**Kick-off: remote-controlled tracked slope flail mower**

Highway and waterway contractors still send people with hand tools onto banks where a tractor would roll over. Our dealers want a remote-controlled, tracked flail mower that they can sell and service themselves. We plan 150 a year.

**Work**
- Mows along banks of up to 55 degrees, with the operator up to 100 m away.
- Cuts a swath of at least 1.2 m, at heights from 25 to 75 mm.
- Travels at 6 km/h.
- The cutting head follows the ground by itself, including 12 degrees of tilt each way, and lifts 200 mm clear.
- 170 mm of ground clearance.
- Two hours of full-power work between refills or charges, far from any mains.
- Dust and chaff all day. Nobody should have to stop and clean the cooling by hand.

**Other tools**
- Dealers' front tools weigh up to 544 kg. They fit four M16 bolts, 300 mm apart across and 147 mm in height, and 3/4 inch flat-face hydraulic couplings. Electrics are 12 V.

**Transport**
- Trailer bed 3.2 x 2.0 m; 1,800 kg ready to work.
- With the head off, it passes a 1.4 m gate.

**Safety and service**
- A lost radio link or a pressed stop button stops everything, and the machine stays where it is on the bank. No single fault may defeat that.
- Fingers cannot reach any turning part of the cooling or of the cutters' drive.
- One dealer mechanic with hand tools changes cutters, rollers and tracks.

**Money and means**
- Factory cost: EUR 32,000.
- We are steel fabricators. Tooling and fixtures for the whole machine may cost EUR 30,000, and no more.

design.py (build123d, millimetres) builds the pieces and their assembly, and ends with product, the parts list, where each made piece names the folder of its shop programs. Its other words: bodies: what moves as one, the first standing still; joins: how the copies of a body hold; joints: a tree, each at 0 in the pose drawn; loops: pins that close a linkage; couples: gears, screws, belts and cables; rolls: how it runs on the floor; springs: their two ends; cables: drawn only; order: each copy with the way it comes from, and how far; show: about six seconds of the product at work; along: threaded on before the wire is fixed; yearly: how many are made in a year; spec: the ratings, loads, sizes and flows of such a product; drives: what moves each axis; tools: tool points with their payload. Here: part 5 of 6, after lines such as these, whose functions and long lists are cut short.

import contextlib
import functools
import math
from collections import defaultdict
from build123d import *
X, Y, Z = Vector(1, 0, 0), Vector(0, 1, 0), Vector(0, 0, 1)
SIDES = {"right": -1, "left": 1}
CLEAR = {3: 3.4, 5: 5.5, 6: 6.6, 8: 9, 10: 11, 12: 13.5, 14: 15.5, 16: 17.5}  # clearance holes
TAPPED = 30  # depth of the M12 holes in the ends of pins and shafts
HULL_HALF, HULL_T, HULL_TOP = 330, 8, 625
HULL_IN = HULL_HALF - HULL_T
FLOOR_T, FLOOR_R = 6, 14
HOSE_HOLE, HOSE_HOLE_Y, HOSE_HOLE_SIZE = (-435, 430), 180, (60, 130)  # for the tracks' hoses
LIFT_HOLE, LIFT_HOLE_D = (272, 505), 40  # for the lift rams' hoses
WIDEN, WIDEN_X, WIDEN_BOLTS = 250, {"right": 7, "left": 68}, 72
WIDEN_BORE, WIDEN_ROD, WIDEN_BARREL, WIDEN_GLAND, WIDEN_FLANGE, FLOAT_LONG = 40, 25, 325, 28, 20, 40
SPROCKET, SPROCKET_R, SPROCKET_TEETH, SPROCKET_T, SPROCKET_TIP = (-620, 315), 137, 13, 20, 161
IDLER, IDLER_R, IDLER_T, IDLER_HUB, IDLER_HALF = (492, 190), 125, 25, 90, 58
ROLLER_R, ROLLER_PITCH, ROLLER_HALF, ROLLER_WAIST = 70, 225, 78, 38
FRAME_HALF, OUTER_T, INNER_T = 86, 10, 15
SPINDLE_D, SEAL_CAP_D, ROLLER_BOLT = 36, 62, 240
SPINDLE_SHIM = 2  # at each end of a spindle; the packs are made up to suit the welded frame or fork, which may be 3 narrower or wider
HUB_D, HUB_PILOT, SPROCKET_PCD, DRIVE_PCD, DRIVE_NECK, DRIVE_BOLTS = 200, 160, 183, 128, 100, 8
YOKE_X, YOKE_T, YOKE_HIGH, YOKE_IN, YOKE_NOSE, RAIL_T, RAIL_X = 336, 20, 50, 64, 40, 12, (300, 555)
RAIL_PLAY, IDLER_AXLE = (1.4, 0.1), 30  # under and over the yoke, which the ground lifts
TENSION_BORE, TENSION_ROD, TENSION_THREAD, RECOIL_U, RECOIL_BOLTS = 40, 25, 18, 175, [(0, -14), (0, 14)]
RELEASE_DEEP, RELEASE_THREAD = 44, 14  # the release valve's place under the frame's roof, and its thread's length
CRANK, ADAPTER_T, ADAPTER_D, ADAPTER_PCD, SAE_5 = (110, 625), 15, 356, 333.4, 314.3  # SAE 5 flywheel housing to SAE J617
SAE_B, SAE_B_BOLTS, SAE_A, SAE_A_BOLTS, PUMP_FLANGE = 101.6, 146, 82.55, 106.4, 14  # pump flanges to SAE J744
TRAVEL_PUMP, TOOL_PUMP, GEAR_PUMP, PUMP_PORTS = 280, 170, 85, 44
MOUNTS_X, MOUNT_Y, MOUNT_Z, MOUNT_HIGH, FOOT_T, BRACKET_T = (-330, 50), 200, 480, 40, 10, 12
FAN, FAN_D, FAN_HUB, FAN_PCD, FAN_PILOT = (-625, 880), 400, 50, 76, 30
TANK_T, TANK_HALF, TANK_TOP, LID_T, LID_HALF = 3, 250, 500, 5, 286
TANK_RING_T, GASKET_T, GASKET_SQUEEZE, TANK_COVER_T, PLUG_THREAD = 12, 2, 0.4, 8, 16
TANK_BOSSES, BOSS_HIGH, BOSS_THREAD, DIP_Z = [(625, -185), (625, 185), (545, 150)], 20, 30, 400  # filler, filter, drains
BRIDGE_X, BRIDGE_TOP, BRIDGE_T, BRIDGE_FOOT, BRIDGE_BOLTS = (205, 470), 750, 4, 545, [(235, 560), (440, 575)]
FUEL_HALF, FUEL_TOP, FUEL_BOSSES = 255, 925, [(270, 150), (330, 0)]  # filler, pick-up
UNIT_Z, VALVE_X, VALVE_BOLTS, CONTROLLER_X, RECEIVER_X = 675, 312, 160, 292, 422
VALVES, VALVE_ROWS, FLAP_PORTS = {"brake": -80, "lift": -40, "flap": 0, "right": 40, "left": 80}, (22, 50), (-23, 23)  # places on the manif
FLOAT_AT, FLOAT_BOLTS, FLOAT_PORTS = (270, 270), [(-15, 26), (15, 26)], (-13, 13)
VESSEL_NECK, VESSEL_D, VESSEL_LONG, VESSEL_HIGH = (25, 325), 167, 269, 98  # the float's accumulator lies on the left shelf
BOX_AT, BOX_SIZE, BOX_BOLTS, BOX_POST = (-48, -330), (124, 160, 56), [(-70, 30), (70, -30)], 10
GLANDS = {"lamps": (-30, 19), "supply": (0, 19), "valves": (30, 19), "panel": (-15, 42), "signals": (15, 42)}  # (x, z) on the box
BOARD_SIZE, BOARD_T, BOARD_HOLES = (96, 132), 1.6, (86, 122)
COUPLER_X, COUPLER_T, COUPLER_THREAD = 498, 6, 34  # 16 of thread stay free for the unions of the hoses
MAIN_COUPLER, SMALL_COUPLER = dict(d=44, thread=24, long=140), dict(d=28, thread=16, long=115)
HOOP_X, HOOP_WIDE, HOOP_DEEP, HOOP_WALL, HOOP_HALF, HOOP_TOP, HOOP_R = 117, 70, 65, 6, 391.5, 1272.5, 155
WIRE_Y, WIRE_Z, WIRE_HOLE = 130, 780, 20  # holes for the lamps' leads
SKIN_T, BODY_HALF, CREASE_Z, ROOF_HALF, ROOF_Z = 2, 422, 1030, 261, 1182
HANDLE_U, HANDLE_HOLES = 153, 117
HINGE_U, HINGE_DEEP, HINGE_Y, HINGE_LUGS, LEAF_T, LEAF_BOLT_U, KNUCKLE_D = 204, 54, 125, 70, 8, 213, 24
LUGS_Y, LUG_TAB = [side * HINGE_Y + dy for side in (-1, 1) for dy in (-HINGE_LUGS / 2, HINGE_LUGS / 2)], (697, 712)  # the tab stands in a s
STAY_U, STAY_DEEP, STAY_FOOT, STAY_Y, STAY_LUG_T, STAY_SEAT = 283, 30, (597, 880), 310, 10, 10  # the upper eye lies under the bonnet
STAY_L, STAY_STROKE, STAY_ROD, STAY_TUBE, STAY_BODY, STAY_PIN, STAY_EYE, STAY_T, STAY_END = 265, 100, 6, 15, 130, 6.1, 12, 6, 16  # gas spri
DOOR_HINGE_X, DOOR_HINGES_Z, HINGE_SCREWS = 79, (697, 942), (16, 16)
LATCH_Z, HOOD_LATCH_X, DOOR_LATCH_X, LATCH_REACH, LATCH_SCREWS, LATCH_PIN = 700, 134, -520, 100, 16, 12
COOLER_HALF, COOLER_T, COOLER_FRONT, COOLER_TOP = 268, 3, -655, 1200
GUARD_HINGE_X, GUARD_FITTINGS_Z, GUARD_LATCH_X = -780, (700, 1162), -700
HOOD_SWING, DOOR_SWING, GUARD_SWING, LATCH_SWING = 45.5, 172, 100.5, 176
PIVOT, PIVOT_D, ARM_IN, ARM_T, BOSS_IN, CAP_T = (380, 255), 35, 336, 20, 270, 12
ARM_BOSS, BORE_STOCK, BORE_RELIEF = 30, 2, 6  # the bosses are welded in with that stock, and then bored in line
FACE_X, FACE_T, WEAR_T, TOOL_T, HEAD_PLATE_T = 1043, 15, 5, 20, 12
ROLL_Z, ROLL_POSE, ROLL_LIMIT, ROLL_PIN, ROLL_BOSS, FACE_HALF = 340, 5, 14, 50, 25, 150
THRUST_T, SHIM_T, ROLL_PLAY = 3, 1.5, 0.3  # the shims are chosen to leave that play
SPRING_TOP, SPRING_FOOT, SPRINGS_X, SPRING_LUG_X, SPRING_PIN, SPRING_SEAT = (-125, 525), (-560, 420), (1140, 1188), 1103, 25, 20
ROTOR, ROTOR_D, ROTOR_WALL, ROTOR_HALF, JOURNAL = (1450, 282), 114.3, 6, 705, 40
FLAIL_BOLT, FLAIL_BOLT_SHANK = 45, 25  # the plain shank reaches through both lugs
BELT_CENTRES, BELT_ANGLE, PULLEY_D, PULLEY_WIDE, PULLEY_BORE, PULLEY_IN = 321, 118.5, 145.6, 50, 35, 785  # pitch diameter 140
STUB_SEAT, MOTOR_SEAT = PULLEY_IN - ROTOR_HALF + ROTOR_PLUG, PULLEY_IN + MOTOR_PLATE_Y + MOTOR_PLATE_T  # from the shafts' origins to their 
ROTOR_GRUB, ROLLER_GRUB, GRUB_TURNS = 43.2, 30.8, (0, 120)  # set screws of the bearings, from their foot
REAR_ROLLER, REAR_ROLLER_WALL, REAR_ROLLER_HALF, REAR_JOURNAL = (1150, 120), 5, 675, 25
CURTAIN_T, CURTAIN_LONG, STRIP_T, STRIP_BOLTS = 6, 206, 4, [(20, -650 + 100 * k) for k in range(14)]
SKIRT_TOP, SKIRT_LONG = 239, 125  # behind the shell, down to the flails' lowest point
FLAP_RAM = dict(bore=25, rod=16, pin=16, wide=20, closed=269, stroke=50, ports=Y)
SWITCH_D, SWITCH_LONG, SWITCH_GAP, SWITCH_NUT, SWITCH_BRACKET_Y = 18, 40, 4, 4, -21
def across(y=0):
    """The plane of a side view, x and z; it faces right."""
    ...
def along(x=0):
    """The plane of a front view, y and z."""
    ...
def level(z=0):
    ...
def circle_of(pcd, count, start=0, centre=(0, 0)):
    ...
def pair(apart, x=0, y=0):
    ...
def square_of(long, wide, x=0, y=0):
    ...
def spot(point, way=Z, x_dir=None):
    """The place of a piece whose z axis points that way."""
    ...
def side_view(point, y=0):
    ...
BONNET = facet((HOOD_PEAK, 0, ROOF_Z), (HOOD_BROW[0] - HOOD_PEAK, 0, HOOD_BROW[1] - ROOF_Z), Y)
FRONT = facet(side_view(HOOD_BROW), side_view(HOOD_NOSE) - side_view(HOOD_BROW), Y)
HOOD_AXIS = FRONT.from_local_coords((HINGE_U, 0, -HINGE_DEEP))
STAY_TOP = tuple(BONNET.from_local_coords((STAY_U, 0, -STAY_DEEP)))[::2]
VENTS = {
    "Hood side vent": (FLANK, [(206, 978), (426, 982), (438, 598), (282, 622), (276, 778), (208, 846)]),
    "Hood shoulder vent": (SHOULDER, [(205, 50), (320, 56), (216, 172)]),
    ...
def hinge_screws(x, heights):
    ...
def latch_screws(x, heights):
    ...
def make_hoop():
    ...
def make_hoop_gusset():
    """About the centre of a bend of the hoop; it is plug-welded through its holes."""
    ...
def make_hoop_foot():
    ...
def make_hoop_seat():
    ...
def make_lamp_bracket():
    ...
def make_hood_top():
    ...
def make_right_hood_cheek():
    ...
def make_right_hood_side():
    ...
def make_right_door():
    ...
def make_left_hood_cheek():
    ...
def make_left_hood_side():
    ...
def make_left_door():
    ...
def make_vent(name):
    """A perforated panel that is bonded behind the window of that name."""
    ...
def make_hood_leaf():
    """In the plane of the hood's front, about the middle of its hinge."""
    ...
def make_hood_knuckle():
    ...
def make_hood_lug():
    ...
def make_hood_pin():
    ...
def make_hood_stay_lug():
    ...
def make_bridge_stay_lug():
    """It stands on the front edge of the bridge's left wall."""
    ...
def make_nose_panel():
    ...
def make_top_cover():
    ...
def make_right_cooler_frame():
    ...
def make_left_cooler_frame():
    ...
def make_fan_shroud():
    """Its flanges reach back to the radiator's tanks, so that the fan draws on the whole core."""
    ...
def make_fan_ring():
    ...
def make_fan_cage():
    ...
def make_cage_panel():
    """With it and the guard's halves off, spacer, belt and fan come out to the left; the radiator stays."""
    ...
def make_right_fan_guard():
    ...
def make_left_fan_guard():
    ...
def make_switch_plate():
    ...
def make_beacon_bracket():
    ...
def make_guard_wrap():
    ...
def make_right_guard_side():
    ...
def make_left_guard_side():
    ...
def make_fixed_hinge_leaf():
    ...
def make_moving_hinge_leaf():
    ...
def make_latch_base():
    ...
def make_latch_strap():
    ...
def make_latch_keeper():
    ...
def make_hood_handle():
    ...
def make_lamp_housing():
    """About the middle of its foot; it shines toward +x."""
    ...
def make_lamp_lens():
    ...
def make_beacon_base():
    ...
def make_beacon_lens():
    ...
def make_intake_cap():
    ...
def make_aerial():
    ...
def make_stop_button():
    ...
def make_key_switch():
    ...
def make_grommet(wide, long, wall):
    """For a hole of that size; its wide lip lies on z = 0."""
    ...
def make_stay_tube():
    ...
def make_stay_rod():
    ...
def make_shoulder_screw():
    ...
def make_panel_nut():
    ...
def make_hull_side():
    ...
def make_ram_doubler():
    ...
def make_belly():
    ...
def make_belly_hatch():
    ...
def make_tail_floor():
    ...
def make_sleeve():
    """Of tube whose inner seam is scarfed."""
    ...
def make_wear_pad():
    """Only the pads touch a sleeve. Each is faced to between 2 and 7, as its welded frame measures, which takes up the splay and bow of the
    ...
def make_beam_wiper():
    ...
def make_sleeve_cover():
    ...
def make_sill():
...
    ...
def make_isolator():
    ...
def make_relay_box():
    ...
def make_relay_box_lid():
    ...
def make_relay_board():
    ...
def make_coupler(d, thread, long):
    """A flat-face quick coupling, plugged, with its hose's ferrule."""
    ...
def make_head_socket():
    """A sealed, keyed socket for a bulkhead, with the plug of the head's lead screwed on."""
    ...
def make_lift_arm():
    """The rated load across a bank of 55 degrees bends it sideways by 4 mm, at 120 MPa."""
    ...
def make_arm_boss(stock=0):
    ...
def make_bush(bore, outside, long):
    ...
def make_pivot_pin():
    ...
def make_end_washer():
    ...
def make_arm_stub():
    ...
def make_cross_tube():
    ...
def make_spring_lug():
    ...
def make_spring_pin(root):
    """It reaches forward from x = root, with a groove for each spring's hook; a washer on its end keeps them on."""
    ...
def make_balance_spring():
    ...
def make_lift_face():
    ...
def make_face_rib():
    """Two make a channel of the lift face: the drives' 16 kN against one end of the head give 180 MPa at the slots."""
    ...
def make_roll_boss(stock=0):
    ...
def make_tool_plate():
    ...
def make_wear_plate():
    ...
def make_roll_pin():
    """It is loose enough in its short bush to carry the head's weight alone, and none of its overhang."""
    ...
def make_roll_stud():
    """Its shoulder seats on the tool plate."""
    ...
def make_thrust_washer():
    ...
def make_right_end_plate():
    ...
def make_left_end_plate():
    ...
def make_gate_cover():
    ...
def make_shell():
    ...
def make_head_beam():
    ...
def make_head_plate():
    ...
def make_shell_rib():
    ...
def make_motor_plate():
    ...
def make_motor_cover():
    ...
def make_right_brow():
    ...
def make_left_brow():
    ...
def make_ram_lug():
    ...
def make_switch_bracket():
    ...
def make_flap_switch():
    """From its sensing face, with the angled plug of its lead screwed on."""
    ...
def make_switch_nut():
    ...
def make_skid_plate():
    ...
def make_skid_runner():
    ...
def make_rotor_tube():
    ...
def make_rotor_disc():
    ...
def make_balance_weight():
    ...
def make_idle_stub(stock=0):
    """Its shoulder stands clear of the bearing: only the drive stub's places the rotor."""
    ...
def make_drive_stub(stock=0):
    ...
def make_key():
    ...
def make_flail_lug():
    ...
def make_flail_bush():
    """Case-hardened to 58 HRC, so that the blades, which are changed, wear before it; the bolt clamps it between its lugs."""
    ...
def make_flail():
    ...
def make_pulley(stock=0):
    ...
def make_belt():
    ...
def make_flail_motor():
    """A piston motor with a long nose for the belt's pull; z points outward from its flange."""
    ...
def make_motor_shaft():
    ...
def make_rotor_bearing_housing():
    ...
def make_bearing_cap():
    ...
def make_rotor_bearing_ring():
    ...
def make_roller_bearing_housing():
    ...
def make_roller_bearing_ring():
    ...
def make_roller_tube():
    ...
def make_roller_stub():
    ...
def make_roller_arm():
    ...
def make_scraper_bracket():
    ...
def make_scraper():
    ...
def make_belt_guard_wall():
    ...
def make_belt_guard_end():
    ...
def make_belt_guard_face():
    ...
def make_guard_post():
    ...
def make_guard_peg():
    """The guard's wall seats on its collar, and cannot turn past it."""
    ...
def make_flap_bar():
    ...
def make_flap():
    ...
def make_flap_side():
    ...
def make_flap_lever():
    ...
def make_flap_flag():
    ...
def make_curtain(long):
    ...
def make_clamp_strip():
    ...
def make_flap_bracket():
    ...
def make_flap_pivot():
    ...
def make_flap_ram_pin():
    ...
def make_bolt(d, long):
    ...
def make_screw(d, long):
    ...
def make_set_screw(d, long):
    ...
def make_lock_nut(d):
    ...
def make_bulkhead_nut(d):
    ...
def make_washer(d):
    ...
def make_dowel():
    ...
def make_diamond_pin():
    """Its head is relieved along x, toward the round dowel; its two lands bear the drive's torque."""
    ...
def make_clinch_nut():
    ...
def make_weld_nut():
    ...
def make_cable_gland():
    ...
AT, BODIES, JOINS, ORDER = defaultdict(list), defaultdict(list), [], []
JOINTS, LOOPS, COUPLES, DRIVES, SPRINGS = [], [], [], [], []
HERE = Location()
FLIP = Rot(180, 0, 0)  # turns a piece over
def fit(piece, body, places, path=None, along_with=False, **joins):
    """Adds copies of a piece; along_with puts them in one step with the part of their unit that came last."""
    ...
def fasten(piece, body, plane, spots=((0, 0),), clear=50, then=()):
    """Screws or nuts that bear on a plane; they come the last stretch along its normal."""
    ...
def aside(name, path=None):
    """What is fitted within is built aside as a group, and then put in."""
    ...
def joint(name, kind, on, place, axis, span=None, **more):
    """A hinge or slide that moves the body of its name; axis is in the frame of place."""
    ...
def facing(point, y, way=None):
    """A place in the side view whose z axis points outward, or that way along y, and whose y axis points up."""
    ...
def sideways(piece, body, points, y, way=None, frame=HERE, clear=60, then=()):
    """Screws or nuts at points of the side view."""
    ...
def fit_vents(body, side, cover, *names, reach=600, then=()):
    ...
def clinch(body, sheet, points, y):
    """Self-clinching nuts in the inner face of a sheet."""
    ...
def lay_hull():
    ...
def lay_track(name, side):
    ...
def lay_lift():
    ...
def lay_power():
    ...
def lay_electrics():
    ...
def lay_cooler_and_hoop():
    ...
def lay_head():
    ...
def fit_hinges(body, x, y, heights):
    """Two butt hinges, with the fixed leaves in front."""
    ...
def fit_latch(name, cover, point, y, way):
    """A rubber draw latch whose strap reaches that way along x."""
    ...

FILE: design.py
def lay_covers():
    for name, side in SIDES.items():
        with aside(f"{name} hood leaf", [FRONT.z_dir * 50, Z * 400]):
            leaf = fit("Hood leaf", "hood", Location(FRONT) * Pos(0, side * HINGE_Y, 0))
            fit("Hood knuckle", "hood", spot(HOOD_AXIS + Y * (side * HINGE_Y - (HINGE_LUGS - 9) / 2), Y), FRONT.x_dir * 100, weld=leaf)
        axis, half = (HOOD_AXIS.X, HOOD_AXIS.Z), HINGE_LUGS / 2 + 4
        fit("Hood pin", "hull", facing(axis, side * (HINGE_Y + half)), [Y * side * 110, Z * 600])
        sideways("Lock nut M10", "hull", [axis], side * (HINGE_Y - half), -side, clear=25, then=[Z * 600])
    way = side_view(STAY_FOOT) - side_view(STAY_TOP)
    top_eye, pushed = spot(side_view(STAY_TOP, STAY_Y), Y, way.normalized()), STAY_L - way.length
    with aside("hood", Vector(1, 0, 1) * 600):
        top = fit("Hood top", "hood", HERE)
        fit("Hood stay lug", "hood", Pos(0, STAY_Y + (STAY_SEAT + STAY_LUG_T) / 2, 0), (X + Z) * -100, weld=top)
        skins = {}
        for name, side in SIDES.items():
            cheek = fit(f"{name.title()} hood cheek", "hood", HERE, Y * side * 300, weld=top)
            skins[side] = cheek, fit(f"{name.title()} hood side", "hood", HERE, Y * side * 300, weld=top)
            JOINS.append([*skins[side], "weld"])
        for side, (cheek, flank) in skins.items():
            clinch("hood", flank, latch_screws(HOOD_LATCH_X + LATCH_REACH, [LATCH_Z]), side * BODY_HALF)
            fit_vents("hood", side, flank, "Hood side vent", "Hood shoulder vent", reach=100)
            fit_vents("hood", side, cheek, "Cheek vent", reach=100)
            fit_vents("hood", side, top, "Upper bonnet vent", "Lower bonnet vent", reach=100)
        fit_vents("hood", -1, top, "Front vent")
        fit("Hood handle", "hood", Location(BONNET) * Pos(HANDLE_U, 0, SKIN_T), BONNET.z_dir * 100)
        fasten("Screw M6x16", "hood", Location(BONNET) * FLIP, pair(HANDLE_HOLES, HANDLE_U), 600)
        stay = [fit("Stay tube", "stay tube", top_eye, Z * -600), fit("Stay rod", "stay rod", top_eye * Pos(-pushed, 0, 0), along_with=True)]
        sideways("Shoulder screw", "hood", [STAY_TOP], STAY_Y + STAY_SEAT / 2, -1, clear=30, then=[Z * -600])
    fasten("Screw M8x10", "hood", FRONT.offset(SKIN_T), [(LEAF_BOLT_U, y) for y in LUGS_Y], 200)
    sideways("Shoulder screw", "hull", [STAY_FOOT], STAY_Y + STAY_SEAT / 2, -1, clear=30, then=[Z * -255, Y * 400])
    # Shut, the stay is 7 degrees past centre and presses the hood down with 10 N m; open, it holds 31 against the hood's 6
    joint("hood", "hinge", "hull", Pos(HOOD_AXIS), Y, (0, HOOD_SWING), after={f"{name} hood latch": 90 for name in SIDES}, holds_by=stay)
    joint("stay tube", "hinge", "hood", top_eye, Z)
    joint("stay rod", "slide", "stay tube", top_eye, X, (pushed - STAY_STROKE, pushed))
    LOOPS.append({"between": ["stay rod", "hull"], "at": list(side_view(STAY_FOOT, STAY_Y)), "axis": list(Y)})
    for name, side in SIDES.items():
        door, y = f"{name} door", side * (BODY_HALF + SKIN_T)
        with aside(door, Y * side * 600):
            skin = fit(f"{name.title()} door", door, HERE)
            clinch(door, skin, hinge_screws(DOOR_HINGE_X - HINGE_SCREWS[0], DOOR_HINGES_Z) + latch_screws(DOOR_LATCH_X + LATCH_REACH, [LATCH_Z]), side * BODY_HALF)
            fit_vents(door, side, skin, "Door vent", "Door shoulder vent")
        pin = fit_hinges(door, DOOR_HINGE_X, y, DOOR_HINGES_Z)
        joint(door, "hinge", "hull", pin, Y, (0, DOOR_SWING), after=fit_latch(f"{door} latch", door, (DOOR_LATCH_X, LATCH_Z), y, 1), holds_by="hand")
        fit_latch(f"{name} hood latch", "hood", (HOOD_LATCH_X, LATCH_Z), y, 1)

    with aside("cooler guard", X * -400):
        wrap = fit("Guard wrap", "cooler guard", HERE)
        flanks = {side: fit(f"{name.title()} guard side", "cooler guard", Pos(0, side * (COOLER_HALF - SKIN_T / 2), 0), Y * side * 50, weld=wrap) for name, side in SIDES.items()}
        for side, flank in flanks.items():
            screws = hinge_screws(GUARD_HINGE_X - HINGE_SCREWS[0], GUARD_FITTINGS_Z) if side > 0 else latch_screws(GUARD_LATCH_X - LATCH_REACH, GUARD_FITTINGS_Z)
            clinch("cooler guard", flank, screws, side * (COOLER_HALF - SKIN_T))
            fit_vents("cooler guard", side, flank, "Guard side vent", reach=100)
        fit_vents("cooler guard", -1, wrap, "Guard brow vent", "Guard back vent", "Guard lower vent", reach=80, then=[Z * -60, X * 400])
    pin, latches = fit_hinges("cooler guard", GUARD_HINGE_X, COOLER_HALF, GUARD_FITTINGS_Z), {}
    for name, z in zip(("lower", "upper"), GUARD_FITTINGS_Z):
        latches |= fit_latch(f"{name} guard latch", "cooler guard", (GUARD_LATCH_X, z), -COOLER_HALF, -1)
    joint("cooler guard", "hinge", "hull", pin, Y, (0, GUARD_SWING), after=latches, holds_by="hand")


lay_hull()
lay_lift()
lay_track("right", -1)
lay_track("left", 1)
lay_power()
lay_electrics()
lay_cooler_and_hoop()
lay_head()
lay_covers()


def copies(name, piece):
    return [place * piece for place in AT[name]]


if __name__ == "__main__":
    assembly = Compound(children=[
        *copies("Belly", make_belly()),  # Belly
        *copies("Hull side", make_hull_side()),  # Hull side
        *copies("Tail floor", make_tail_floor()),  # Tail floor
        *copies("Sleeve", make_sleeve()),  # Sleeve
        *copies("Pivot boss", make_pivot_boss()),  # Pivot boss
        *copies("Boss cap", make_boss_cap()),  # Boss cap
        *copies("Ram doubler", make_ram_doubler()),  # Ram doubler
        *copies("Hull stub", make_hull_stub()),  # Hull stub
        *copies("Engine bracket", make_engine_bracket()),  # Engine bracket
        *copies("Tank rail", make_tank_rail()),  # Tank rail
        *copies("Sill", make_sill()),  # Sill
        *copies("Sill end", make_sill_end()),  # Sill end
        *copies("Right shelf", make_right_shelf()),  # Right shelf
        *copies("Hoop seat", make_hoop_seat()),  # Hoop seat
        *copies("Latch post", make_latch_post()),  # Latch post
        *copies("Hood ledge", make_hood_ledge()),  # Hood ledge
        *copies("Left shelf", make_left_shelf()),  # Left shelf
        *copies("Battery stop", make_battery_stop()),  # Battery stop
        *copies("Coupler plate", make_coupler_plate()),  # Coupler plate
        *copies("Hood lug", make_hood_lug()),  # Hood lug
        *copies("Nose panel", make_nose_panel()),  # Nose panel
        *copies("Side grommet", make_grommet(LIFT_HOLE_D, LIFT_HOLE_D, HULL_T)),  # Side grommet
        *copies("Tail grommet", make_grommet(*HOSE_HOLE_SIZE, FLOOR_T)),  # Tail grommet
        *copies("Wear pad", make_wear_pad()),  # Wear pad
        *copies("Beam wiper", make_beam_wiper()),  # Beam wiper
        *copies("Sleeve cover", make_sleeve_cover()),  # Sleeve cover
        *copies("Belly hatch", make_belly_hatch()),  # Belly hatch
        *copies("Lift face", make_lift_face()),  # Lift face
        *copies("Face rib", make_face_rib()),  # Face rib
        *copies("Roll boss", make_roll_boss()),  # Roll boss
        *copies("Upper spring pin", make_spring_pin(FACE_X)),  # Upper spring pin
        *copies("Lift arm", make_lift_arm()),  # Lift arm
        *copies("Arm stub", make_arm_stub()),  # Arm stub
        *copies("Cross tube", make_cross_tube()),  # Cross tube
        *copies("Arm boss", make_arm_boss()),  # Arm boss
        *copies("Pivot bush", make_bush(PIVOT_D, PIVOT_D + 4, ARM_BOSS)),  # Pivot bush
        *copies("Roll bush", make_bush(ROLL_PIN, ROLL_PIN + 5, ROLL_BOSS)),  # Roll bush
        *copies("Pivot pin", make_pivot_pin()),  # Pivot pin
        *copies("Lift barrel", make_lift_barrel()),  # Lift barrel
        *copies("Lift rod", make_lift_rod()),  # Lift rod
        *copies("Eye ball", make_eye_ball()),  # Eye ball
        *copies("End washer", make_end_washer()),  # End washer
        *copies("Tool plate", make_tool_plate()),  # Tool plate
        *copies("Roll pin", make_roll_pin()),  # Roll pin
        *copies("Roll stud", make_roll_stud()),  # Roll stud
        *copies("Wear plate", make_wear_plate()),  # Wear plate
        *copies("Thrust washer", make_thrust_washer()),  # Thrust washer
        *copies("Roll shim", make_bush(13, 28, SHIM_T)),  # Roll shim
        *copies("Widening barrel", make_widening_barrel()),  # Widening barrel
        *copies("Widening rod", make_widening_rod()),  # Widening rod
        *copies("Floating joint", make_floating_joint()),  # Floating joint
        *copies("Right inner plate", make_right_inner_plate()),  # Right inner plate
        *copies("Beam", make_beam()),  # Beam
        *copies("Beam cap", make_beam_cap()),  # Beam cap
        *copies("Yoke rail", make_yoke_rail()),  # Yoke rail
        *copies("Ram anchor", make_ram_anchor()),  # Ram anchor
        *copies("Frame roof", make_frame_roof()),  # Frame roof
        *copies("Frame tie", make_frame_tie()),  # Frame tie
        *copies("Frame grommet", make_grommet(WIRE_HOLE, WIRE_HOLE, INNER_T)),  # Frame grommet
        *copies("Drive motor", make_drive_motor()),  # Drive motor
        *copies("Drive hub", make_drive_hub()),  # Drive hub

        *copies("Sprocket", make_sprocket()),  # Sprocket
        *copies("Track roller", make_track_roller()),  # Track roller
        *copies("Track roller spindle", make_spindle(FRAME_HALF, ROLLER_HALF, CLEAR[16] - 1)),  # Track roller spindle
        *copies("Roller bolt", make_bolt(16, ROLLER_BOLT)),  # Roller bolt
        *copies("Roller shim", make_bush(CLEAR[16] - 1, SEAL_CAP_D, SPINDLE_SHIM)),  # Roller shim
        *copies("Top roller", make_top_roller()),  # Top roller
        *copies("Top roller spindle", make_spindle(FRAME_HALF, ROLLER_HALF, CLEAR[16] - 1)),  # Top roller spindle
        *copies("Yoke head", make_yoke_head()),  # Yoke head
        *copies("Yoke arm", make_yoke_arm()),  # Yoke arm
        *copies("Tension barrel", make_tension_barrel()),  # Tension barrel
        *copies("Tension rod", make_tension_rod()),  # Tension rod
        *copies("Recoil unit", make_recoil_unit()),  # Recoil unit
        *copies("Release valve", make_release_valve()),  # Release valve
        *copies("Idler wheel", make_idler_wheel()),  # Idler wheel
        *copies("Idler spindle", make_spindle(YOKE_IN, IDLER_HALF, IDLER_AXLE + 0.1)),  # Idler spindle
        *copies("Idler axle", make_idler_axle()),  # Idler axle
        *copies("Idler shim", make_bush(IDLER_AXLE + 0.5, SEAL_CAP_D, SPINDLE_SHIM)),  # Idler shim
        *copies("Outer plate", make_outer_plate()),  # Outer plate
        *copies("Frame cover", make_frame_cover()),  # Frame cover
        *copies("Ring saddle", make_ring_saddle()),  # Ring saddle
        *copies("Lashing ring", make_lashing_ring()),  # Lashing ring
        *copies("Track", make_track()),  # Track
        *copies("Left inner plate", make_left_inner_plate()),  # Left inner plate
        *copies("Oil tank", make_oil_tank()),  # Oil tank
        *copies("Oil tank baffle", make_oil_tank_baffle()),  # Oil tank baffle
        *copies("Oil tank end", make_oil_tank_end()),  # Oil tank end
        *copies("Oil tank lid", make_oil_tank_lid()),  # Oil tank lid
        *copies("Tank ring", make_tank_ring()),  # Tank ring
        *copies("Tank gasket", make_tank_gasket()),  # Tank gasket
        *copies("Tank cover", make_tank_cover()),  # Tank cover
        *copies("Drain plug", make_drain_plug()),  # Drain plug
        *copies("Tank boss", make_tank_boss()),  # Tank boss
        *copies("Filler cap", make_filler_cap()),  # Filler cap
        *copies("Oil filter", make_oil_filter()),  # Oil filter
        *copies("Drain head", make_drain_head()),  # Drain head
        *copies("Engine mount", make_engine_mount()),  # Engine mount
        *copies("Engine", make_engine()),  # Engine
        *copies("Fan", make_fan()),  # Fan
        *copies("Fan spacer", make_fan_spacer()),  # Fan spacer
        *copies("Air cleaner", make_air_cleaner()),  # Air cleaner
        *copies("Silencer", make_silencer()),  # Silencer
        *copies("Flywheel coupling", make_flywheel_coupling()),  # Flywheel coupling
        *copies("Pump adapter", make_pump_adapter()),  # Pump adapter
        *copies("Travel pump", make_travel_pump()),  # Travel pump
        *copies("Tool pump", make_tool_pump()),  # Tool pump
        *copies("Gear pump", make_gear_pump()),  # Gear pump
        *copies("Bridge", make_bridge()),  # Bridge
        *copies("Bridge stay lug", make_bridge_stay_lug()),  # Bridge stay lug
        *copies("Weld nut", make_weld_nut()),  # Weld nut
        *copies("Float module", make_float_module()),  # Float module
        *copies("Float accumulator", make_accumulator(VESSEL_D, VESSEL_LONG)),  # Float accumulator
        *copies("Accumulator clamp", make_accumulator_clamp()),  # Accumulator clamp
        *copies("Fuel tank floor", make_fuel_tank_floor()),  # Fuel tank floor
        *copies("Fuel tank", make_fuel_tank()),  # Fuel tank
        *copies("Fuel tank end", make_fuel_tank_end()),  # Fuel tank end
        *copies("Drain boss", make_drain_boss()),  # Drain boss
        *copies("Fuel pick-up", make_tank_head()),  # Fuel pick-up
        *copies("Valve block", make_valve_block()),  # Valve block
        *copies("Controller", make_controller()),  # Controller
        *copies("Receiver", make_receiver()),  # Receiver
        *copies("Battery", make_battery()),  # Battery
        *copies("Battery strap", make_battery_strap()),  # Battery strap
        *copies("Battery pad", make_battery_pad()),  # Battery pad
        *copies("Post fuse", make_post_fuse()),  # Post fuse
        *copies("Isolator", make_isolator()),  # Isolator
        *copies("Relay box", make_relay_box()),  # Relay box
        *copies("Cable gland", make_cable_gland()),  # Cable gland
        *copies("Relay board", make_relay_board()),  # Relay board
        *copies("Relay box lid", make_relay_box_lid()),  # Relay box lid
        *copies("Main coupler", make_coupler(**MAIN_COUPLER)),  # Main coupler
        *copies("Small coupler", make_coupler(**SMALL_COUPLER)),  # Small coupler
        *copies("Head socket", make_head_socket()),  # Head socket
        *copies("Right cooler frame", make_right_cooler_frame()),  # Right cooler frame
        *copies("Left cooler frame", make_left_cooler_frame()),  # Left cooler frame
        *copies("Clinch nut", make_clinch_nut()),  # Clinch nut
        *copies("Fan shroud", make_fan_shroud()),  # Fan shroud
        *copies("Fan ring", make_fan_ring()),  # Fan ring
        *copies("Shroud grommet", make_grommet(14, 14, COOLER_T)),  # Shroud grommet
        *copies("Header tank", make_header_tank()),  # Header tank
        *copies("Fan cage", make_fan_cage()),  # Fan cage
        *copies("Right fan guard", make_right_fan_guard()),  # Right fan guard
        *copies("Left fan guard", make_left_fan_guard()),  # Left fan guard
        *copies("Cage panel", make_cage_panel()),  # Cage panel
        *copies("Beacon bracket", make_beacon_bracket()),  # Beacon bracket
        *copies("Aerial", make_aerial()),  # Aerial
        *copies("Radiator", make_radiator()),  # Radiator
        *copies("Switch plate", make_switch_plate()),  # Switch plate
        *copies("Stop button", make_stop_button()),  # Stop button
        *copies("Panel nut", make_panel_nut()),  # Panel nut
        *copies("Key switch", make_key_switch()),  # Key switch
        *copies("Beacon base", make_beacon_base()),  # Beacon base
        *copies("Beacon lens", make_beacon_lens()),  # Beacon lens
        *copies("Hoop", make_hoop()),  # Hoop
        *copies("Hoop foot", make_hoop_foot()),  # Hoop foot
        *copies("Hoop gusset", make_hoop_gusset()),  # Hoop gusset
        *copies("Lamp bracket", make_lamp_bracket()),  # Lamp bracket
        *copies("Hoop grommet", make_grommet(WIRE_HOLE, WIRE_HOLE, HOOP_WALL)),  # Hoop grommet
        *copies("Lamp housing", make_lamp_housing()),  # Lamp housing
        *copies("Lamp lens", make_lamp_lens()),  # Lamp lens
        *copies("Top cover", make_top_cover()),  # Top cover
        *copies("Intake cap", make_intake_cap()),  # Intake cap
        *copies("Shell", make_shell()),  # Shell
        *copies("Head beam", make_head_beam()),  # Head beam
        *copies("Right end plate", make_right_end_plate()),  # Right end plate
        *copies("Left end plate", make_left_end_plate()),  # Left end plate
        *copies("Head plate", make_head_plate()),  # Head plate
        *copies("Spring lug", make_spring_lug()),  # Spring lug
        *copies("Lower spring pin", make_spring_pin(SPRING_LUG_X)),  # Lower spring pin
        *copies("Shell rib", make_shell_rib()),  # Shell rib
        *copies("Ram lug", make_ram_lug()),  # Ram lug
        *copies("Motor plate", make_motor_plate()),  # Motor plate
        *copies("Motor cover", make_motor_cover()),  # Motor cover
        *copies("Right brow", make_right_brow()),  # Right brow
        *copies("Left brow", make_left_brow()),  # Left brow
        *copies("Guard post", make_guard_post()),  # Guard post
        *copies("Guard peg", make_guard_peg()),  # Guard peg
        *copies("Rotor tube", make_rotor_tube()),  # Rotor tube
        *copies("Flail lug", make_flail_lug()),  # Flail lug
        *copies("Balance weight", make_balance_weight()),  # Balance weight
        *copies("Rotor disc", make_rotor_disc()),  # Rotor disc
        *copies("Drive stub", make_drive_stub()),  # Drive stub
        *copies("Idle stub", make_idle_stub()),  # Idle stub
        *copies("Flail bush", make_flail_bush()),  # Flail bush
        *copies("Flail bolt", make_bolt(12, FLAIL_BOLT)),  # Flail bolt
        *copies("Flail", make_flail()),  # Flail
        *copies("Rotor bearing housing", make_rotor_bearing_housing()),  # Rotor bearing housing
        *copies("Rotor bearing ring", make_rotor_bearing_ring()),  # Rotor bearing ring
        *copies("Gate cover", make_gate_cover()),  # Gate cover
        *copies("Bearing cap", make_bearing_cap()),  # Bearing cap
        *copies("Skid plate", make_skid_plate()),  # Skid plate
        *copies("Skid runner", make_skid_runner()),  # Skid runner
        *copies("Flail motor", make_flail_motor()),  # Flail motor
        *copies("Motor shaft", make_motor_shaft()),  # Motor shaft
        *copies("Key", make_key()),  # Key
        *copies("Pulley", make_pulley()),  # Pulley
        *copies("Belt", make_belt()),  # Belt
        *copies("Belt guard face", make_belt_guard_face()),  # Belt guard face
        *copies("Belt guard wall", make_belt_guard_wall()),  # Belt guard wall
        *copies("Belt guard end", make_belt_guard_end()),  # Belt guard end
        *copies("Roller tube", make_roller_tube()),  # Roller tube
        *copies("Roller stub", make_roller_stub()),  # Roller stub
        *copies("Roller bearing housing", make_roller_bearing_housing()),  # Roller bearing housing
        *copies("Roller bearing ring", make_roller_bearing_ring()),  # Roller bearing ring
        *copies("Roller arm", make_roller_arm()),  # Roller arm
        *copies("Scraper", make_scraper()),  # Scraper
        *copies("Scraper bracket", make_scraper_bracket()),  # Scraper bracket
        *copies("Flap bar", make_flap_bar()),  # Flap bar
        *copies("Flap lever", make_flap_lever()),  # Flap lever
        *copies("Flap flag", make_flap_flag()),  # Flap flag
        *copies("Switch bracket", make_switch_bracket()),  # Switch bracket
        *copies("Flap switch", make_flap_switch()),  # Flap switch
        *copies("Switch nut", make_switch_nut()),  # Switch nut
        *copies("Flap", make_flap()),  # Flap
        *copies("Flap side", make_flap_side()),  # Flap side
        *copies("Curtain", make_curtain(CURTAIN_LONG)),  # Curtain
        *copies("Rear skirt", make_curtain(SKIRT_LONG)),  # Rear skirt
        *copies("Clamp strip", make_clamp_strip()),  # Clamp strip
        *copies("Flap bracket", make_flap_bracket()),  # Flap bracket
        *copies("Flap pivot", make_flap_pivot()),  # Flap pivot
        *copies("Flap barrel", make_eye_barrel(**FLAP_RAM)),  # Flap barrel
        *copies("Flap rod", make_eye_rod(**FLAP_RAM)),  # Flap rod
        *copies("Flap ram pin", make_flap_ram_pin()),  # Flap ram pin
        *copies("Balance spring", make_balance_spring()),  # Balance spring
        *copies("Hood leaf", make_hood_leaf()),  # Hood leaf
        *copies("Hood knuckle", make_hood_knuckle()),  # Hood knuckle
        *copies("Hood pin", make_hood_pin()),  # Hood pin
        *copies("Stay tube", make_stay_tube()),  # Stay tube
        *copies("Stay rod", make_stay_rod()),  # Stay rod
        *copies("Shoulder screw", make_shoulder_screw()),  # Shoulder screw
        *copies("Hood top", make_hood_top()),  # Hood top
        *copies("Hood stay lug", make_hood_stay_lug()),  # Hood stay lug
        *copies("Right hood cheek", make_right_hood_cheek()),  # Right hood cheek
        *copies("Right hood side", make_right_hood_side()),  # Right hood side
        *copies("Left hood cheek", make_left_hood_cheek()),  # Left hood cheek
        *copies("Left hood side", make_left_hood_side()),  # Left hood side
        *copies("Hood side vent", make_vent("Hood side vent")),  # Hood side vent
        *copies("Hood shoulder vent", make_vent("Hood shoulder vent")),  # Hood shoulder vent
        *copies("Cheek vent", make_vent("Cheek vent")),  # Cheek vent
        *copies("Upper bonnet vent", make_vent("Upper bonnet vent")),  # Upper bonnet vent
        *copies("Lower bonnet vent", make_vent("Lower bonnet vent")),  # Lower bonnet vent
        *copies("Front vent", make_vent("Front vent")),  # Front vent
        *copies("Hood handle", make_hood_handle()),  # Hood handle
        *copies("Right door", make_right_door()),  # Right door
        *copies("Door vent", make_vent("Door vent")),  # Door vent
        *copies("Door shoulder vent", make_vent("Door shoulder vent")),  # Door shoulder vent
        *copies("Fixed hinge leaf", make_fixed_hinge_leaf()),  # Fixed hinge leaf
        *copies("Moving hinge leaf", make_moving_hinge_leaf()),  # Moving hinge leaf
        *copies("Latch keeper", make_latch_keeper()),  # Latch keeper
        *copies("Latch base", make_latch_base()),  # Latch base
        *copies("Latch strap", make_latch_strap()),  # Latch strap
        *copies("Left door", make_left_door()),  # Left door
        *copies("Guard wrap", make_guard_wrap()),  # Guard wrap
        *copies("Right guard side", make_right_guard_side()),  # Right guard side
        *copies("Left guard side", make_left_guard_side()),  # Left guard side
        *copies("Guard side vent", make_vent("Guard side vent")),  # Guard side vent
        *copies("Guard brow vent", make_vent("Guard brow vent")),  # Guard brow vent
        *copies("Guard back vent", make_vent("Guard back vent")),  # Guard back vent
        *copies("Guard lower vent", make_vent("Guard lower vent")),  # Guard lower vent
        *copies("Bolt M6x25", make_bolt(6, 25)),  # Bolt M6x25
        *copies("Bolt M8x16", make_bolt(8, 16)),  # Bolt M8x16
        *copies("Bolt M8x20", make_bolt(8, 20)),  # Bolt M8x20
        *copies("Bolt M10x20", make_bolt(10, 20)),  # Bolt M10x20
        *copies("Bolt M10x30", make_bolt(10, 30)),  # Bolt M10x30
        *copies("Bolt M10x35", make_bolt(10, 35)),  # Bolt M10x35
        *copies("Bolt M12x25", make_bolt(12, 25)),  # Bolt M12x25
        *copies("Bolt M12x30", make_bolt(12, 30)),  # Bolt M12x30
        *copies("Bolt M12x40", make_bolt(12, 40)),  # Bolt M12x40
        *copies("Bolt M12x110", make_bolt(12, 110)),  # Bolt M12x110
        *copies("Bolt M14x40", make_bolt(14, 40)),  # Bolt M14x40
        *copies("Bolt M14x45", make_bolt(14, 45)),  # Bolt M14x45
        *copies("Bolt M16x30", make_bolt(16, 30)),  # Bolt M16x30
        *copies("Bolt M16x35", make_bolt(16, 35)),  # Bolt M16x35
        *copies("Bulkhead nut M16x1.5", make_bulkhead_nut(16)),  # Bulkhead nut M16x1.5
        *copies("Bulkhead nut M24x1.5", make_bulkhead_nut(24)),  # Bulkhead nut M24x1.5
        *copies("Dowel 10x30", make_dowel()),  # Dowel 10x30
        *copies("Diamond pin", make_diamond_pin()),  # Diamond pin
        *copies("Lock nut M6", make_lock_nut(6)),  # Lock nut M6
        *copies("Lock nut M8", make_lock_nut(8)),  # Lock nut M8
        *copies("Lock nut M10", make_lock_nut(10)),  # Lock nut M10
        *copies("Lock nut M12", make_lock_nut(12)),  # Lock nut M12
        *copies("Lock nut M14", make_lock_nut(14)),  # Lock nut M14
        *copies("Lock nut M16", make_lock_nut(16)),  # Lock nut M16
        *copies("Screw M3x8", make_screw(3, 8)),  # Screw M3x8
        *copies("Screw M3x10", make_screw(3, 10)),  # Screw M3x10
        *copies("Screw M5x8", make_screw(5, 8)),  # Screw M5x8
        *copies("Screw M5x10", make_screw(5, 10)),  # Screw M5x10
        *copies("Screw M5x16", make_screw(5, 16)),  # Screw M5x16
        *copies("Screw M6x8", make_screw(6, 8)),  # Screw M6x8
        *copies("Screw M6x12", make_screw(6, 12)),  # Screw M6x12
        *copies("Screw M6x16", make_screw(6, 16)),  # Screw M6x16
        *copies("Screw M8x10", make_screw(8, 10)),  # Screw M8x10
        *copies("Screw M8x12", make_screw(8, 12)),  # Screw M8x12
        *copies("Set screw M6x6", make_set_screw(6, 6)),  # Set screw M6x6
        *copies("Set screw M8x8", make_set_screw(8, 8)),  # Set screw M8x8
        *copies("Set screw M8x25", make_set_screw(8, 25)),  # Set screw M8x25
        *copies("Washer M10", make_washer(10)),  # Washer M10
        *copies("Washer M12", make_washer(12)),  # Washer M12
        *copies("Washer M16", make_washer(16)),  # Washer M16
    ])


BLUE, YELLOW, ZINC, BLACK, ORANGE = "#1454a8 paint", "#f6a810 paint", "zinc steel", "black plastic", "#e8501e paint"
S235, S355, DC01, WEAR, ALLOY = "mild steel S235", "structural steel S355", "steel DC01", "wear steel 450 HB", "alloy steel 42CrMo4"
PITCH = {3: 0.5, 5: 0.8, 6: 1, 8: 1.25, 10: 1.5, 12: 1.75, 16: 2}
STANDARDS = {"Bolt": "ISO4017", "Screw": "ISO7380", "Set screw": "ISO4026", "Lock nut": "ISO7040", "Bulkhead nut": "ISO4035", "Washer": "ISO7089", "Dowel": "ISO2338"}


def made(material, finish, names):
    return {name: {"folder": name.lower().replace(" ", "_"), "material": material, "finish": finish} for name in names.split(", ")}


def bought(name, material, finish, grams, threads=None):
    return {"bought": name, "material": material, "finish": finish, "grams": grams, **({"threads": threads} if threads else {})}


def threads(d, plane, spots, deep, male=False, pitch=None):
    """Threads of a bought piece, which run from a plane along its normal."""
    return [{"male": male, "d": d, "pitch": pitch or PITCH[d], "from": list(plane.from_local_coords((*at, 0))), "to": list(plane.from_local_coords((*at, deep)))} for at in spots]


MIDDLE = [(0, 0)]
ENGINE = "three-cylinder turbo diesel engine 1.5 L 30 kW with lubrication for slopes of 55 degrees, air cleaner, shielded silencer, coupling and 12 V 65 A alternator"
WHEEL_DRIVE = "hydraulic wheel motor 25 cm3 280 bar with planetary gearbox 18:1 and spring brake 1500 N m, with a bare flange reamed for two dowels"
WIDENING_RAM, TENSION_RAM = "hydraulic cylinder 40/25 x 250 with load-holding valve, front flange, 200 bar", "hydraulic cylinder 40/25 x 55, 250 bar"
TRACK_ROLLER, CARRIER_ROLLER, TRACK_IDLER = (f"{kind} for 250 x 72 rubber track, hardened, oil-filled, with face seals" for kind in ("track roller 140, 25 kN,", "carrier roller 110", "idler 250, 40 kN,"))
LIFT_CYLINDER, FLAP_CYLINDER = "hydraulic cylinder 50/30 x 150 with hose-burst valve and sealed, greased spherical bearings GE 30 ES-2RS in its eyes, 200 bar", "hydraulic cylinder 25/16 x 50, 200 bar"
GAS_SPRING = "gas spring with eyes 6/15, stroke 100, length 265, 200 N"
FLAIL_MOTOR = "hydraulic piston motor 20 cm3 280 bar with overhung-load bearing"
ROTOR_UNIT, ROLLER_UNIT = "square flange bearing unit UCF208 with set screws", "oval flange bearing unit UCFL205 with set screws"
HINGE, LATCH, LAMP, BEACON, TIE_DOWN = "butt hinge 52 x 56, stainless", "rubber draw latch 130 with bracket", "oval LED work lamp 12 V 27 W", "amber LED beacon 12 V 18 W, M10 foot", "weld-on lashing ring 2 t"

PIECES = {
    **made(S355, BLUE, "Belly, Hull side, Tail floor, Sleeve, Pivot boss, Boss cap, Ram doubler, Hull stub, Engine bracket, Tank rail, Right shelf, Left shelf, Hoop seat, Hood ledge, Coupler plate, Hood lug"),
    **made(S235, BLUE, "Sill, Sill end, Latch post, Hoop, Hoop foot, Hoop gusset, Lamp bracket, Top cover, Right cooler frame, Left cooler frame, Fan shroud, Fan ring, Fan cage, Cage panel, Right fan guard, Left fan guard, Beacon bracket, Bridge, Bridge stay lug, Battery strap, Battery stop"),
    **made(S235, BLUE, "Oil tank, Oil tank baffle, Oil tank end, Oil tank lid, Tank ring, Tank cover, Tank boss, Fuel tank floor, Fuel tank, Fuel tank end, Drain boss, Frame roof"),
    **made(S355, BLUE, "Right inner plate, Left inner plate, Outer plate, Frame cover, Beam, Yoke rail, Ram anchor, Frame tie, Yoke head, Yoke arm, Sleeve cover, Belly hatch"),
    **made(S355, BLUE, "Lift face, Face rib, Roll boss, Lift arm, Arm stub, Cross tube, Arm boss, Tool plate, End washer, Roll pin, Roll stud, Head plate, Spring lug, Upper spring pin, Lower spring pin"),
    **made("spring steel", BLUE, "Balance spring"),
    **made(S355, YELLOW, "Shell, Head beam, Right end plate, Left end plate, Gate cover, Shell rib, Ram lug, Switch bracket, Motor plate, Motor cover, Right brow, Left brow, Guard post, Guard peg, Roller arm, Hood stay lug"),
    **made(S355, BLUE, "Skid plate, Skid runner, Scraper bracket, Flap bar, Flap lever, Flap flag, Flap, Flap side, Flap bracket, Clamp strip, Roller tube, Roller stub"),
    **made(S235, BLUE, "Belt guard face, Belt guard wall, Belt guard end"),
    **made(S355, "black paint", "Rotor tube, Flail lug, Rotor disc, Balance weight, Drive stub, Idle stub"),
    **made(WEAR, "black paint", "Sprocket, Flail"),
    **made(WEAR, BLUE, "Scraper"),
    **made(ALLOY, ZINC, "Pivot pin, Flap ram pin, Idler axle"),
    **made("case-hardening steel 16MnCr5", "blackened steel", "Flail bush"),
    **made(S355, ZINC, "Flap pivot, Hood pin, Hood leaf, Hood knuckle"),
    **made("steel C45", "blackened steel", "Pulley"),
    **made(DC01, YELLOW, "Hood top, Right hood cheek, Left hood cheek, Right hood side, Left hood side, Right door, Left door, Nose panel, Guard wrap, Right guard side, Left guard side"),
    **made(DC01, "#12488c paint", ", ".join(VENTS)),
    **made("stainless steel 304", "stainless steel 304", "Switch plate"),
    **made("acetal (POM)", BLACK, "Wear plate, Thrust washer, Wear pad"),
    **made("rubber NBR", "black rubber", "Beam wiper, Tank gasket"),
    **made("rubber NR", "black rubber", "Curtain, Rear skirt"),
    **made("FR4", "green plastic", "Relay board"),
    **made(S355, BLUE, "Beam cap"),
    **{name: {"bought": f"{STANDARDS[kind]} {size}"} for name in AT for kind, _, size in [name.rpartition(" ")] if kind in STANDARDS},
    "Screw M8x10": {"bought": "ISO7380 M8x10", "finish": ZINC},
    "Screw M5x16": {"bought": "ISO7380 M5x16", "finish": ZINC},
    "Clinch nut": {"bought": "CLINCH M5"},
    "Weld nut": bought("square weld nut DIN 928 M8", "steel", BLUE, 7, threads(8, level(), MIDDLE, 6.5)),
    "Drain plug": bought("screw plug DIN 910 M16 x 1.5 with captive seal", "steel", ZINC, 37, threads(PLUG_THREAD, level(), MIDDLE, -12, True, 1.5)),
    "Cable gland": {"bought": "GLAND M16", "finish": BLACK},
    "Hoop grommet": bought("rubber grommet 20 x 14 for a 6 mm wall", "rubber", "black rubber", 3),
    "Shroud grommet": bought("rubber grommet 14 x 8 for a 3 mm wall", "rubber", "black rubber", 1),
    "Frame grommet": bought("rubber grommet 20 x 14 for a 15 mm wall", "rubber", "black rubber", 4),
    "Side grommet": bought("rubber grommet 40 x 34 for an 8 mm wall", "rubber", "black rubber", 7),
    "Tail grommet": bought("oval rubber grommet 130 x 60 for a 6 mm wall", "rubber", "black rubber", 16),
    "Stay tube": bought(GAS_SPRING, "steel", "black paint", 70),
    "Stay rod": bought(GAS_SPRING, "steel", "chrome", 36),
    "Shoulder screw": bought("shoulder screw 6 x 10, M5, ISO 7379, 12.9", "steel", "blackened steel", 5.9, threads(5, level(-2.4), MIDDLE, -7.1, True)),
    "Engine": bought(ENGINE, "cast iron", "dark grey paint", 158000, threads(10, along(), circle_of(ADAPTER_PCD, 8, 22.5), -22) + threads(8, FAN_SEAT, circle_of(FAN_PCD, 4, 45), 16)),
    "Fan": bought("reversing fan 400, seven blades that turn through feather, with aluminium hub, hydraulic pitch piston 30 bar and rotary union", "PA6", BLACK, 2400, threads(8, level(), circle_of(FAN_PCD, 4, 45), -16)),
    "Fan spacer": bought("flanged fan spacer 135 with pilots 30, four holes on 76", "aluminium", "aluminium", 820),
    "Air cleaner": bought(ENGINE, "PP", BLACK, 2600),
    "Silencer": bought(ENGINE, "steel", "dark grey paint", 6500),
    "Flywheel coupling": bought(ENGINE, "steel", "blackened steel", 13000),
    "Engine mount": bought("fail-safe captive engine mount 100 x 56 x 40, M12, 800 N/mm sideways, stops at 2 mm", "steel", ZINC, 480, threads(12, level(MOUNT_HIGH), MIDDLE, -18)),
    "Pump adapter": bought("pump mounting plate SAE 5 to SAE B, turned, with spigot", "steel", "black paint", 11200, threads(12, level(), pair(SAE_B_BOLTS), ADAPTER_T)),
    "Travel pump": bought("tandem variable piston pump 2 x 24 cm3 280 bar with charge pump 30 bar, SAE B, 12 V solenoids", "cast iron", "black paint", 28000, threads(12, level(TRAVEL_PUMP), pair(SAE_B_BOLTS), -20)),
    "Tool pump": bought("variable piston pump 21 cm3 280 bar, SAE B, 12 V solenoids", "cast iron", "black paint", 15000, threads(10, level(TOOL_PUMP), pair(SAE_A_BOLTS), -20)),
    "Gear pump": bought("gear pump 4.7 cm3 200 bar, SAE A", "aluminium", "aluminium", 2400),
    "Radiator": bought("radiator and oil cooler 500 x 570 with 2 mm chaff screen", "aluminium", "aluminium", 17500, [t for side in (-1, 1) for t in threads(8, across(side * (COOLER_HALF - COOLER_T)), RADIATOR_PADS, side * 19)]),
    "Header tank": bought("coolant header tank 0.7 L with pressure cap 1.1 bar and overflow spout", "PP", BLACK, 240),
    "Valve block": bought("manifold of four 4/3 valves with lock valves and flow regulators, unloader with relief valve 200 bar, brake and fan valves, and eleven coils 12 V 12 W", "aluminium", "aluminium", 8200, threads(8, level(), pair(VALVE_BOLTS), 18)),
    "Float module": bought("float valve 12 V 12 W with pressure sensor", "steel", "black paint", 2900, threads(8, level(), FLOAT_BOLTS, -16)),
    "Float accumulator": bought("diaphragm accumulator 2.8 L, 210 bar, charged to 15 bar", "steel", "black paint", 8400),
    "Accumulator clamp": bought("band clamp 167 with foot, for an accumulator", "steel", ZINC, 480),
    "Filler cap": bought("filler cap with dipstick and roll-over breather, M30 x 2", "PA6", BLACK, 120, threads(BOSS_THREAD, level(), MIDDLE, -16, True, 2)),
    "Oil filter": bought("tank-top return and suction filter 10 micron with dip tube and suction hose, M30 x 2", "steel", "black paint", 1500, threads(BOSS_THREAD, level(), MIDDLE, -16, True, 2)),
    "Drain head": bought("drain manifold, four ports, with dip tube 22 x 230, M30 x 2", "aluminium", "aluminium", 340, threads(BOSS_THREAD, level(), MIDDLE, -16, True, 2)),
    "Fuel pick-up": bought("fuel pick-up with weighted suction hose and return, M30 x 2", "aluminium", "aluminium", 320, threads(BOSS_THREAD, level(), MIDDLE, -16, True, 2)),
    "Main coupler": bought("flat-face bulkhead quick coupling 3/4 inch, M24 x 1.5", "steel", ZINC, 1100, threads(24, level(), MIDDLE, -COUPLER_THREAD, True, 1.5)),
    "Small coupler": bought("flat-face bulkhead quick coupling 3/8 inch, M16 x 1.5", "steel", ZINC, 380, threads(16, level(), MIDDLE, -COUPLER_THREAD, True, 1.5)),
    "Head socket": bought("sealed bulkhead socket M12, four pins, 60 V 4 A, with plug, M16 x 1.5", "brass", BLACK, 45, threads(16, level(), MIDDLE, -18, True, 1.5)),
    "Battery": bought("sealed AGM lead-acid starter battery 12 V 60 Ah, L2", "PP", BLACK, 17500),
    "Battery pad": bought("self-adhesive pad of EPDM foam 30 x 36 x 20", "foam", "black rubber", 4),
    "Post fuse": bought("battery-post fuse holder 12 V with cover, fuses 200 A and 30 A", "PA6", "red plastic", 140),
    "Isolator": bought("battery isolator switch 12 V 250 A", "PA6", "red plastic", 220),
    "Controller": bought("sealed mobile machine controller 12 V 25 A with CAN and tilt sensor", "aluminium", "aluminium", 750),
    "Receiver": bought("radio receiver 434 MHz 12 V with CAN and stop relay", "PC", BLACK, 400),
    "Aerial": bought("stub aerial 434 MHz, M6", "rubber", "black rubber", 30, threads(6, level(), MIDDLE, -11, True)),
    "Relay box": bought("sealed enclosure 160 x 124 x 56 with flanges, IP66", "PC", "grey plastic", 190, threads(3, level(BOX_POST), square_of(*BOARD_HOLES), -7) + threads(3, level(BOX_SIZE[2]), square_of(BOX_SIZE[0] - 13, BOX_SIZE[1] - 13), -10) + threads(16, across(BOX_SIZE[1] / 2), GLANDS.values(), 3, pitch=1.5)),
    "Relay box lid": bought("enclosure lid 160 x 124 with gasket", "PC", "grey plastic", 70),
    "Stop button": bought("latching emergency stop button 22 mm, two positive-opening contacts 12 V 6 A", "PA6", "red plastic", 60, threads(22, level(), MIDDLE, -16, True, 1)),
    "Key switch": bought("key starter switch 22 mm 12 V 6 A", "PA6", BLACK, 70, threads(22, level(), MIDDLE, -16, True, 1)),
    "Panel nut": bought("panel nut M22 x 1", "brass", "chrome", 12, threads(22, level(), MIDDLE, 6, pitch=1)),
    "Lamp housing": bought(LAMP, "aluminium", "black paint", 620, threads(8, level(), MIDDLE, 19)),
    "Lamp lens": bought(LAMP, "PC", "white plastic", 40),
    "Beacon base": bought(BEACON, "PA6", BLACK, 380, threads(10, level(), MIDDLE, 22)),
    "Beacon lens": bought(BEACON, "PC", "#f0581a plastic", 130),
    "Intake cap": bought("air intake rain cap 54 mm", "PP", BLACK, 380),
    "Hood handle": bought("bow handle 117, M6", "PA6", BLACK, 60, threads(6, level(), pair(HANDLE_HOLES), 17)),
    "Fixed hinge leaf": bought(HINGE, "stainless steel", "stainless steel 304", 50),
    "Moving hinge leaf": bought(HINGE, "stainless steel", "stainless steel 304", 38),
    "Latch base": bought(LATCH, "stainless steel", "stainless steel 304", 22),
    "Latch strap": bought(LATCH, "rubber", "black rubber", 28),
    "Latch keeper": bought("keeper for rubber draw latch", "stainless steel", "stainless steel 304", 22),
    "Track": bought("rubber track 250 x 72 x 44 with steel cores and cords", "rubber", "#26241f rubber", 62000),
    "Drive motor": bought(WHEEL_DRIVE, "steel", BLUE, 13000, threads(10, level(-FRAME_HALF), circle_of(DRIVE_PCD, DRIVE_BOLTS), 22)),
    "Diamond pin": bought("diamond locating pin, shank 10 m6 x 15, head 9.9 x 15, hardened", "steel", "steel", 15),
    "Drive hub": bought(WHEEL_DRIVE, "steel", BLUE, 22000, threads(10, level(SPROCKET_T / 2), circle_of(SPROCKET_PCD, DRIVE_BOLTS), 19)),
    "Ring saddle": bought(TIE_DOWN, "steel", BLUE, 190),
    "Lashing ring": bought(TIE_DOWN, "steel", ORANGE, 270),
    "Widening barrel": bought(WIDENING_RAM, "steel", "black paint", 2700, threads(12, level(), [(0, -WIDEN_BOLTS / 2), (0, WIDEN_BOLTS / 2)], -WIDEN_FLANGE)),
    "Widening rod": bought(WIDENING_RAM, "steel", "chrome", 1350, threads(16, level(ROD_OUT), MIDDLE, -32)),
    "Floating joint": bought("floating joint for a piston rod M16, 3 mm of radial play, 25 kN", "steel", ZINC, 450, threads(16, level(), MIDDLE, -24, True) + threads(16, level(FLOAT_LONG), MIDDLE, -24)),
    "Track roller": bought(TRACK_ROLLER, "steel", BLUE, 9500),
    "Track roller spindle": bought(TRACK_ROLLER, "steel", BLUE, 1300),
    "Top roller": bought(CARRIER_ROLLER, "steel", BLUE, 5600),
    "Top roller spindle": bought(CARRIER_ROLLER, "steel", BLUE, 1300),
    "Idler wheel": bought(TRACK_IDLER, "steel", "black paint", 11500),
    "Idler spindle": bought(TRACK_IDLER, "steel", "black paint", 520),
    "Roller bolt": bought("hexagon bolt ISO 4014, M16 x 240, 10.9", "steel", ZINC, 415, threads(16, level(-ROLLER_BOLT), MIDDLE, 57, True)),
    "Roller shim": bought("pack of steel shims 16.5 x 62, 0.2 to 4 thick", "steel", "steel", 44),
    "Idler shim": bought("pack of steel shims 30.5 x 62, 0.2 to 4 thick", "steel", "steel", 36),

    "Recoil unit": bought("diaphragm accumulator 0.16 L, charged to 130 bar, on a block with check valve and relief valve 240 bar", "steel", "black paint", 2100, threads(8, level(), RECOIL_BOLTS, -16) + [t for side in (-1, 1) for t in threads(PLUG_THREAD, across(side * 25), [(0, -RELEASE_DEEP)], side * (RELEASE_THREAD + 3), pitch=1.5)]),
    "Release valve": bought("screw-in needle valve M16 x 1.5, 350 bar, leak-free, for a 6 mm key", "steel", ZINC, 60, threads(PLUG_THREAD, level(), MIDDLE, -RELEASE_THREAD, True, 1.5)),
    "Tension barrel": bought(TENSION_RAM, "steel", "black paint", 1400, threads(12, level(), MIDDLE, 20)),
    "Tension rod": bought(TENSION_RAM, "steel", "chrome", 720, threads(20, level(TENSION_END), MIDDLE, TENSION_THREAD, True, 2.5)),
    "Lift barrel": bought(LIFT_CYLINDER, "steel", BLUE, 5000),
    "Lift rod": bought(LIFT_CYLINDER, "steel", "chrome", 2500),
    "Eye ball": bought(LIFT_CYLINDER, "steel", "blackened steel", 80),
    "Flap barrel": bought(FLAP_CYLINDER, "steel", BLUE, 1050),
    "Flap rod": bought(FLAP_CYLINDER, "steel", "chrome", 430),
    "Flap switch": bought("inductive safety switch M18 x 1, 12 V, two outputs that are on only with its flag within 5 mm, IP69K, with angled plug", "stainless steel", "stainless steel 304", 90, threads(SWITCH_D, level(), MIDDLE, SWITCH_LONG, True, 1)),
    "Switch nut": bought("panel nut M18 x 1", "stainless steel", "stainless steel 304", 8, threads(SWITCH_D, level(), MIDDLE, SWITCH_NUT, pitch=1)),
    "Pivot bush": bought("wrapped composite bush 35 x 39 x 30", "bronze", "bronze", 52),
    "Roll shim": bought("pack of steel shims 13 x 28, 0.2 to 3 thick", "steel", "steel", 6),
    "Roll bush": bought("wrapped composite bush 50 x 55 x 25", "bronze", "bronze", 80),
    "Flail motor": bought(FLAIL_MOTOR, "cast iron", BLUE, 16000),
    "Motor shaft": bought(FLAIL_MOTOR, "steel", "steel", 2600, threads(12, level(MOTOR_SEAT + PULLEY_WIDE - 1), MIDDLE, -TAPPED)),
    "Key": bought("parallel key DIN 6885 A 10 x 8 x 36", "steel", "steel", 21),
    "Flail bolt": bought("flail bolt M12 x 45, 10.9, with 25 of plain shank", "steel", ZINC, 56, threads(12, level(-FLAIL_BOLT), MIDDLE, FLAIL_BOLT - FLAIL_BOLT_SHANK, True)),
    "Belt": bought("banded V-belt 3 x XPA 1082", "rubber", "black rubber", 480),
    "Rotor bearing housing": bought(ROTOR_UNIT, "cast iron", "dark grey paint", 1620),
    "Rotor bearing ring": bought(ROTOR_UNIT, "steel", "steel", 280, [t for turn in GRUB_TURNS for t in threads(8, Plane(Rot(0, 0, turn) * Location(along(JOURNAL / 2))), [(0, ROTOR_GRUB)], 5.9)]),
    "Bearing cap": bought("closed safety cap for a bearing unit of size 208", "PP", BLACK, 25),
    "Roller bearing housing": bought(ROLLER_UNIT, "cast iron", "dark grey paint", 535),
    "Roller bearing ring": bought(ROLLER_UNIT, "steel", "steel", 86, [t for turn in GRUB_TURNS for t in threads(6, Plane(Rot(0, 0, turn) * Location(along(REAR_JOURNAL / 2))), [(0, ROLLER_GRUB)], 4.3)]),
}


def cable(d, stops, finish="black rubber"):
    return {"d": d, "finish": finish, "through": [[body, list(point), list(way.normalized())] for body, point, way in stops]}


def lead(d, *runs, bend=3.2, **finish):
    """A hose or cable. Each run is a body and corners on it, bent to so many diameters or to a fourth number; between runs it hangs free."""
    stops = []
    for body, *corners in runs:
        points = [Vector(*tuple(corner)[:3]) for corner in corners]
        ways = [(b - a).normalized() for a, b in zip(points, points[1:])]
        stops.append((body, points[0], ways[0]))
        for corner, point, before, after in zip(corners[1:], points[1:], ways, ways[1:]):
            r, half = (*tuple(corner)[3:], bend * d)[0], math.radians(before.get_angle(after)) / 2
            reach, rise = r * math.tan(half), r / math.cos(half) - r
            arc = [(point - before * reach, before), (point + (after - before) * (rise / (after - before).length), before + after), (point + after * reach, after)] if reach > 2 else [(point, before + after)]
            stops += [(body, *stop) for stop in arc]
        stops.append((body, points[-1], ways[-1]))
    return cable(d, stops, **finish)


def inboard(d, *corners, **more):
    return lead(d, ("hull", *corners), **more)


def placed(frame, *corners):
    return [(frame * Pos(corner)).position for corner in corners]


def leave(port, way, long):
    """The two corners of a lead that leaves a port that way."""
    return [Vector(port), Vector(port) + way * long]


def enter(port, way, long):
    return leave(port, -way, long)[::-1]


def valve_port(name, row):
    return Vector(VALVE_X + VALVES[name], BRIDGE_T - HULL_IN + VALVE_ROWS[row], UNIT_Z - 57)


PUMPS_X = {"right": 231, "left": 334, "tool": 507}  # the middles of the piston pumps' sections
PORT_Y, PORT_Z, COIL_Y, COIL_Z = 82, CRANK[1] - 20, 60, CRANK[1] + 84
DRAINS = Vector(*TANK_BOSSES[2], TANK_TOP + LID_T + BOSS_HIGH + 30)
FILTER = Vector(*TANK_BOSSES[1], DRAINS.Z)
PICK_UP = Vector(*FUEL_BOSSES[1], FUEL_TOP + BOSS_HIGH + 30)
ELBOW = dict(bend=1.3, finish=ZINC)  # a swept steel fitting


FLOAT = Vector(*FLOAT_AT, BRIDGE_TOP - BRIDGE_T)
LOOP_Y, LOOP_R = 240, 95  # each track's hoses roll in a level loop, 80 over the belly's line, as the track moves in and out


def pump_port(name, k):
    return Vector(PUMPS_X[name] + k * PUMP_PORTS / 2, PORT_Y if name == "left" else -PORT_Y, PORT_Z)


def spiral_wrap(path, d, turns, free=0):
    """The plastic guard that is wound round a bundle of hoses; the first share of it, free, hangs on the hull."""
    wrap = []
    for k in range(4 * turns + 1):
        t, turn = k / (4 * turns), k * math.pi / 2
        a = (path % t).cross(Y).normalized()
        b, r = (path % t).cross(a), d / 2 - 2
        way = (b * math.cos(turn) - a * math.sin(turn)) * r + (path % t) * (path.length / turns / math.tau)
        wrap.append(("hull" if t < free else "head", path @ t + (a * math.cos(turn) + b * math.sin(turn)) * r, way))
    return cable(round(d / 6.5), wrap, BLACK)
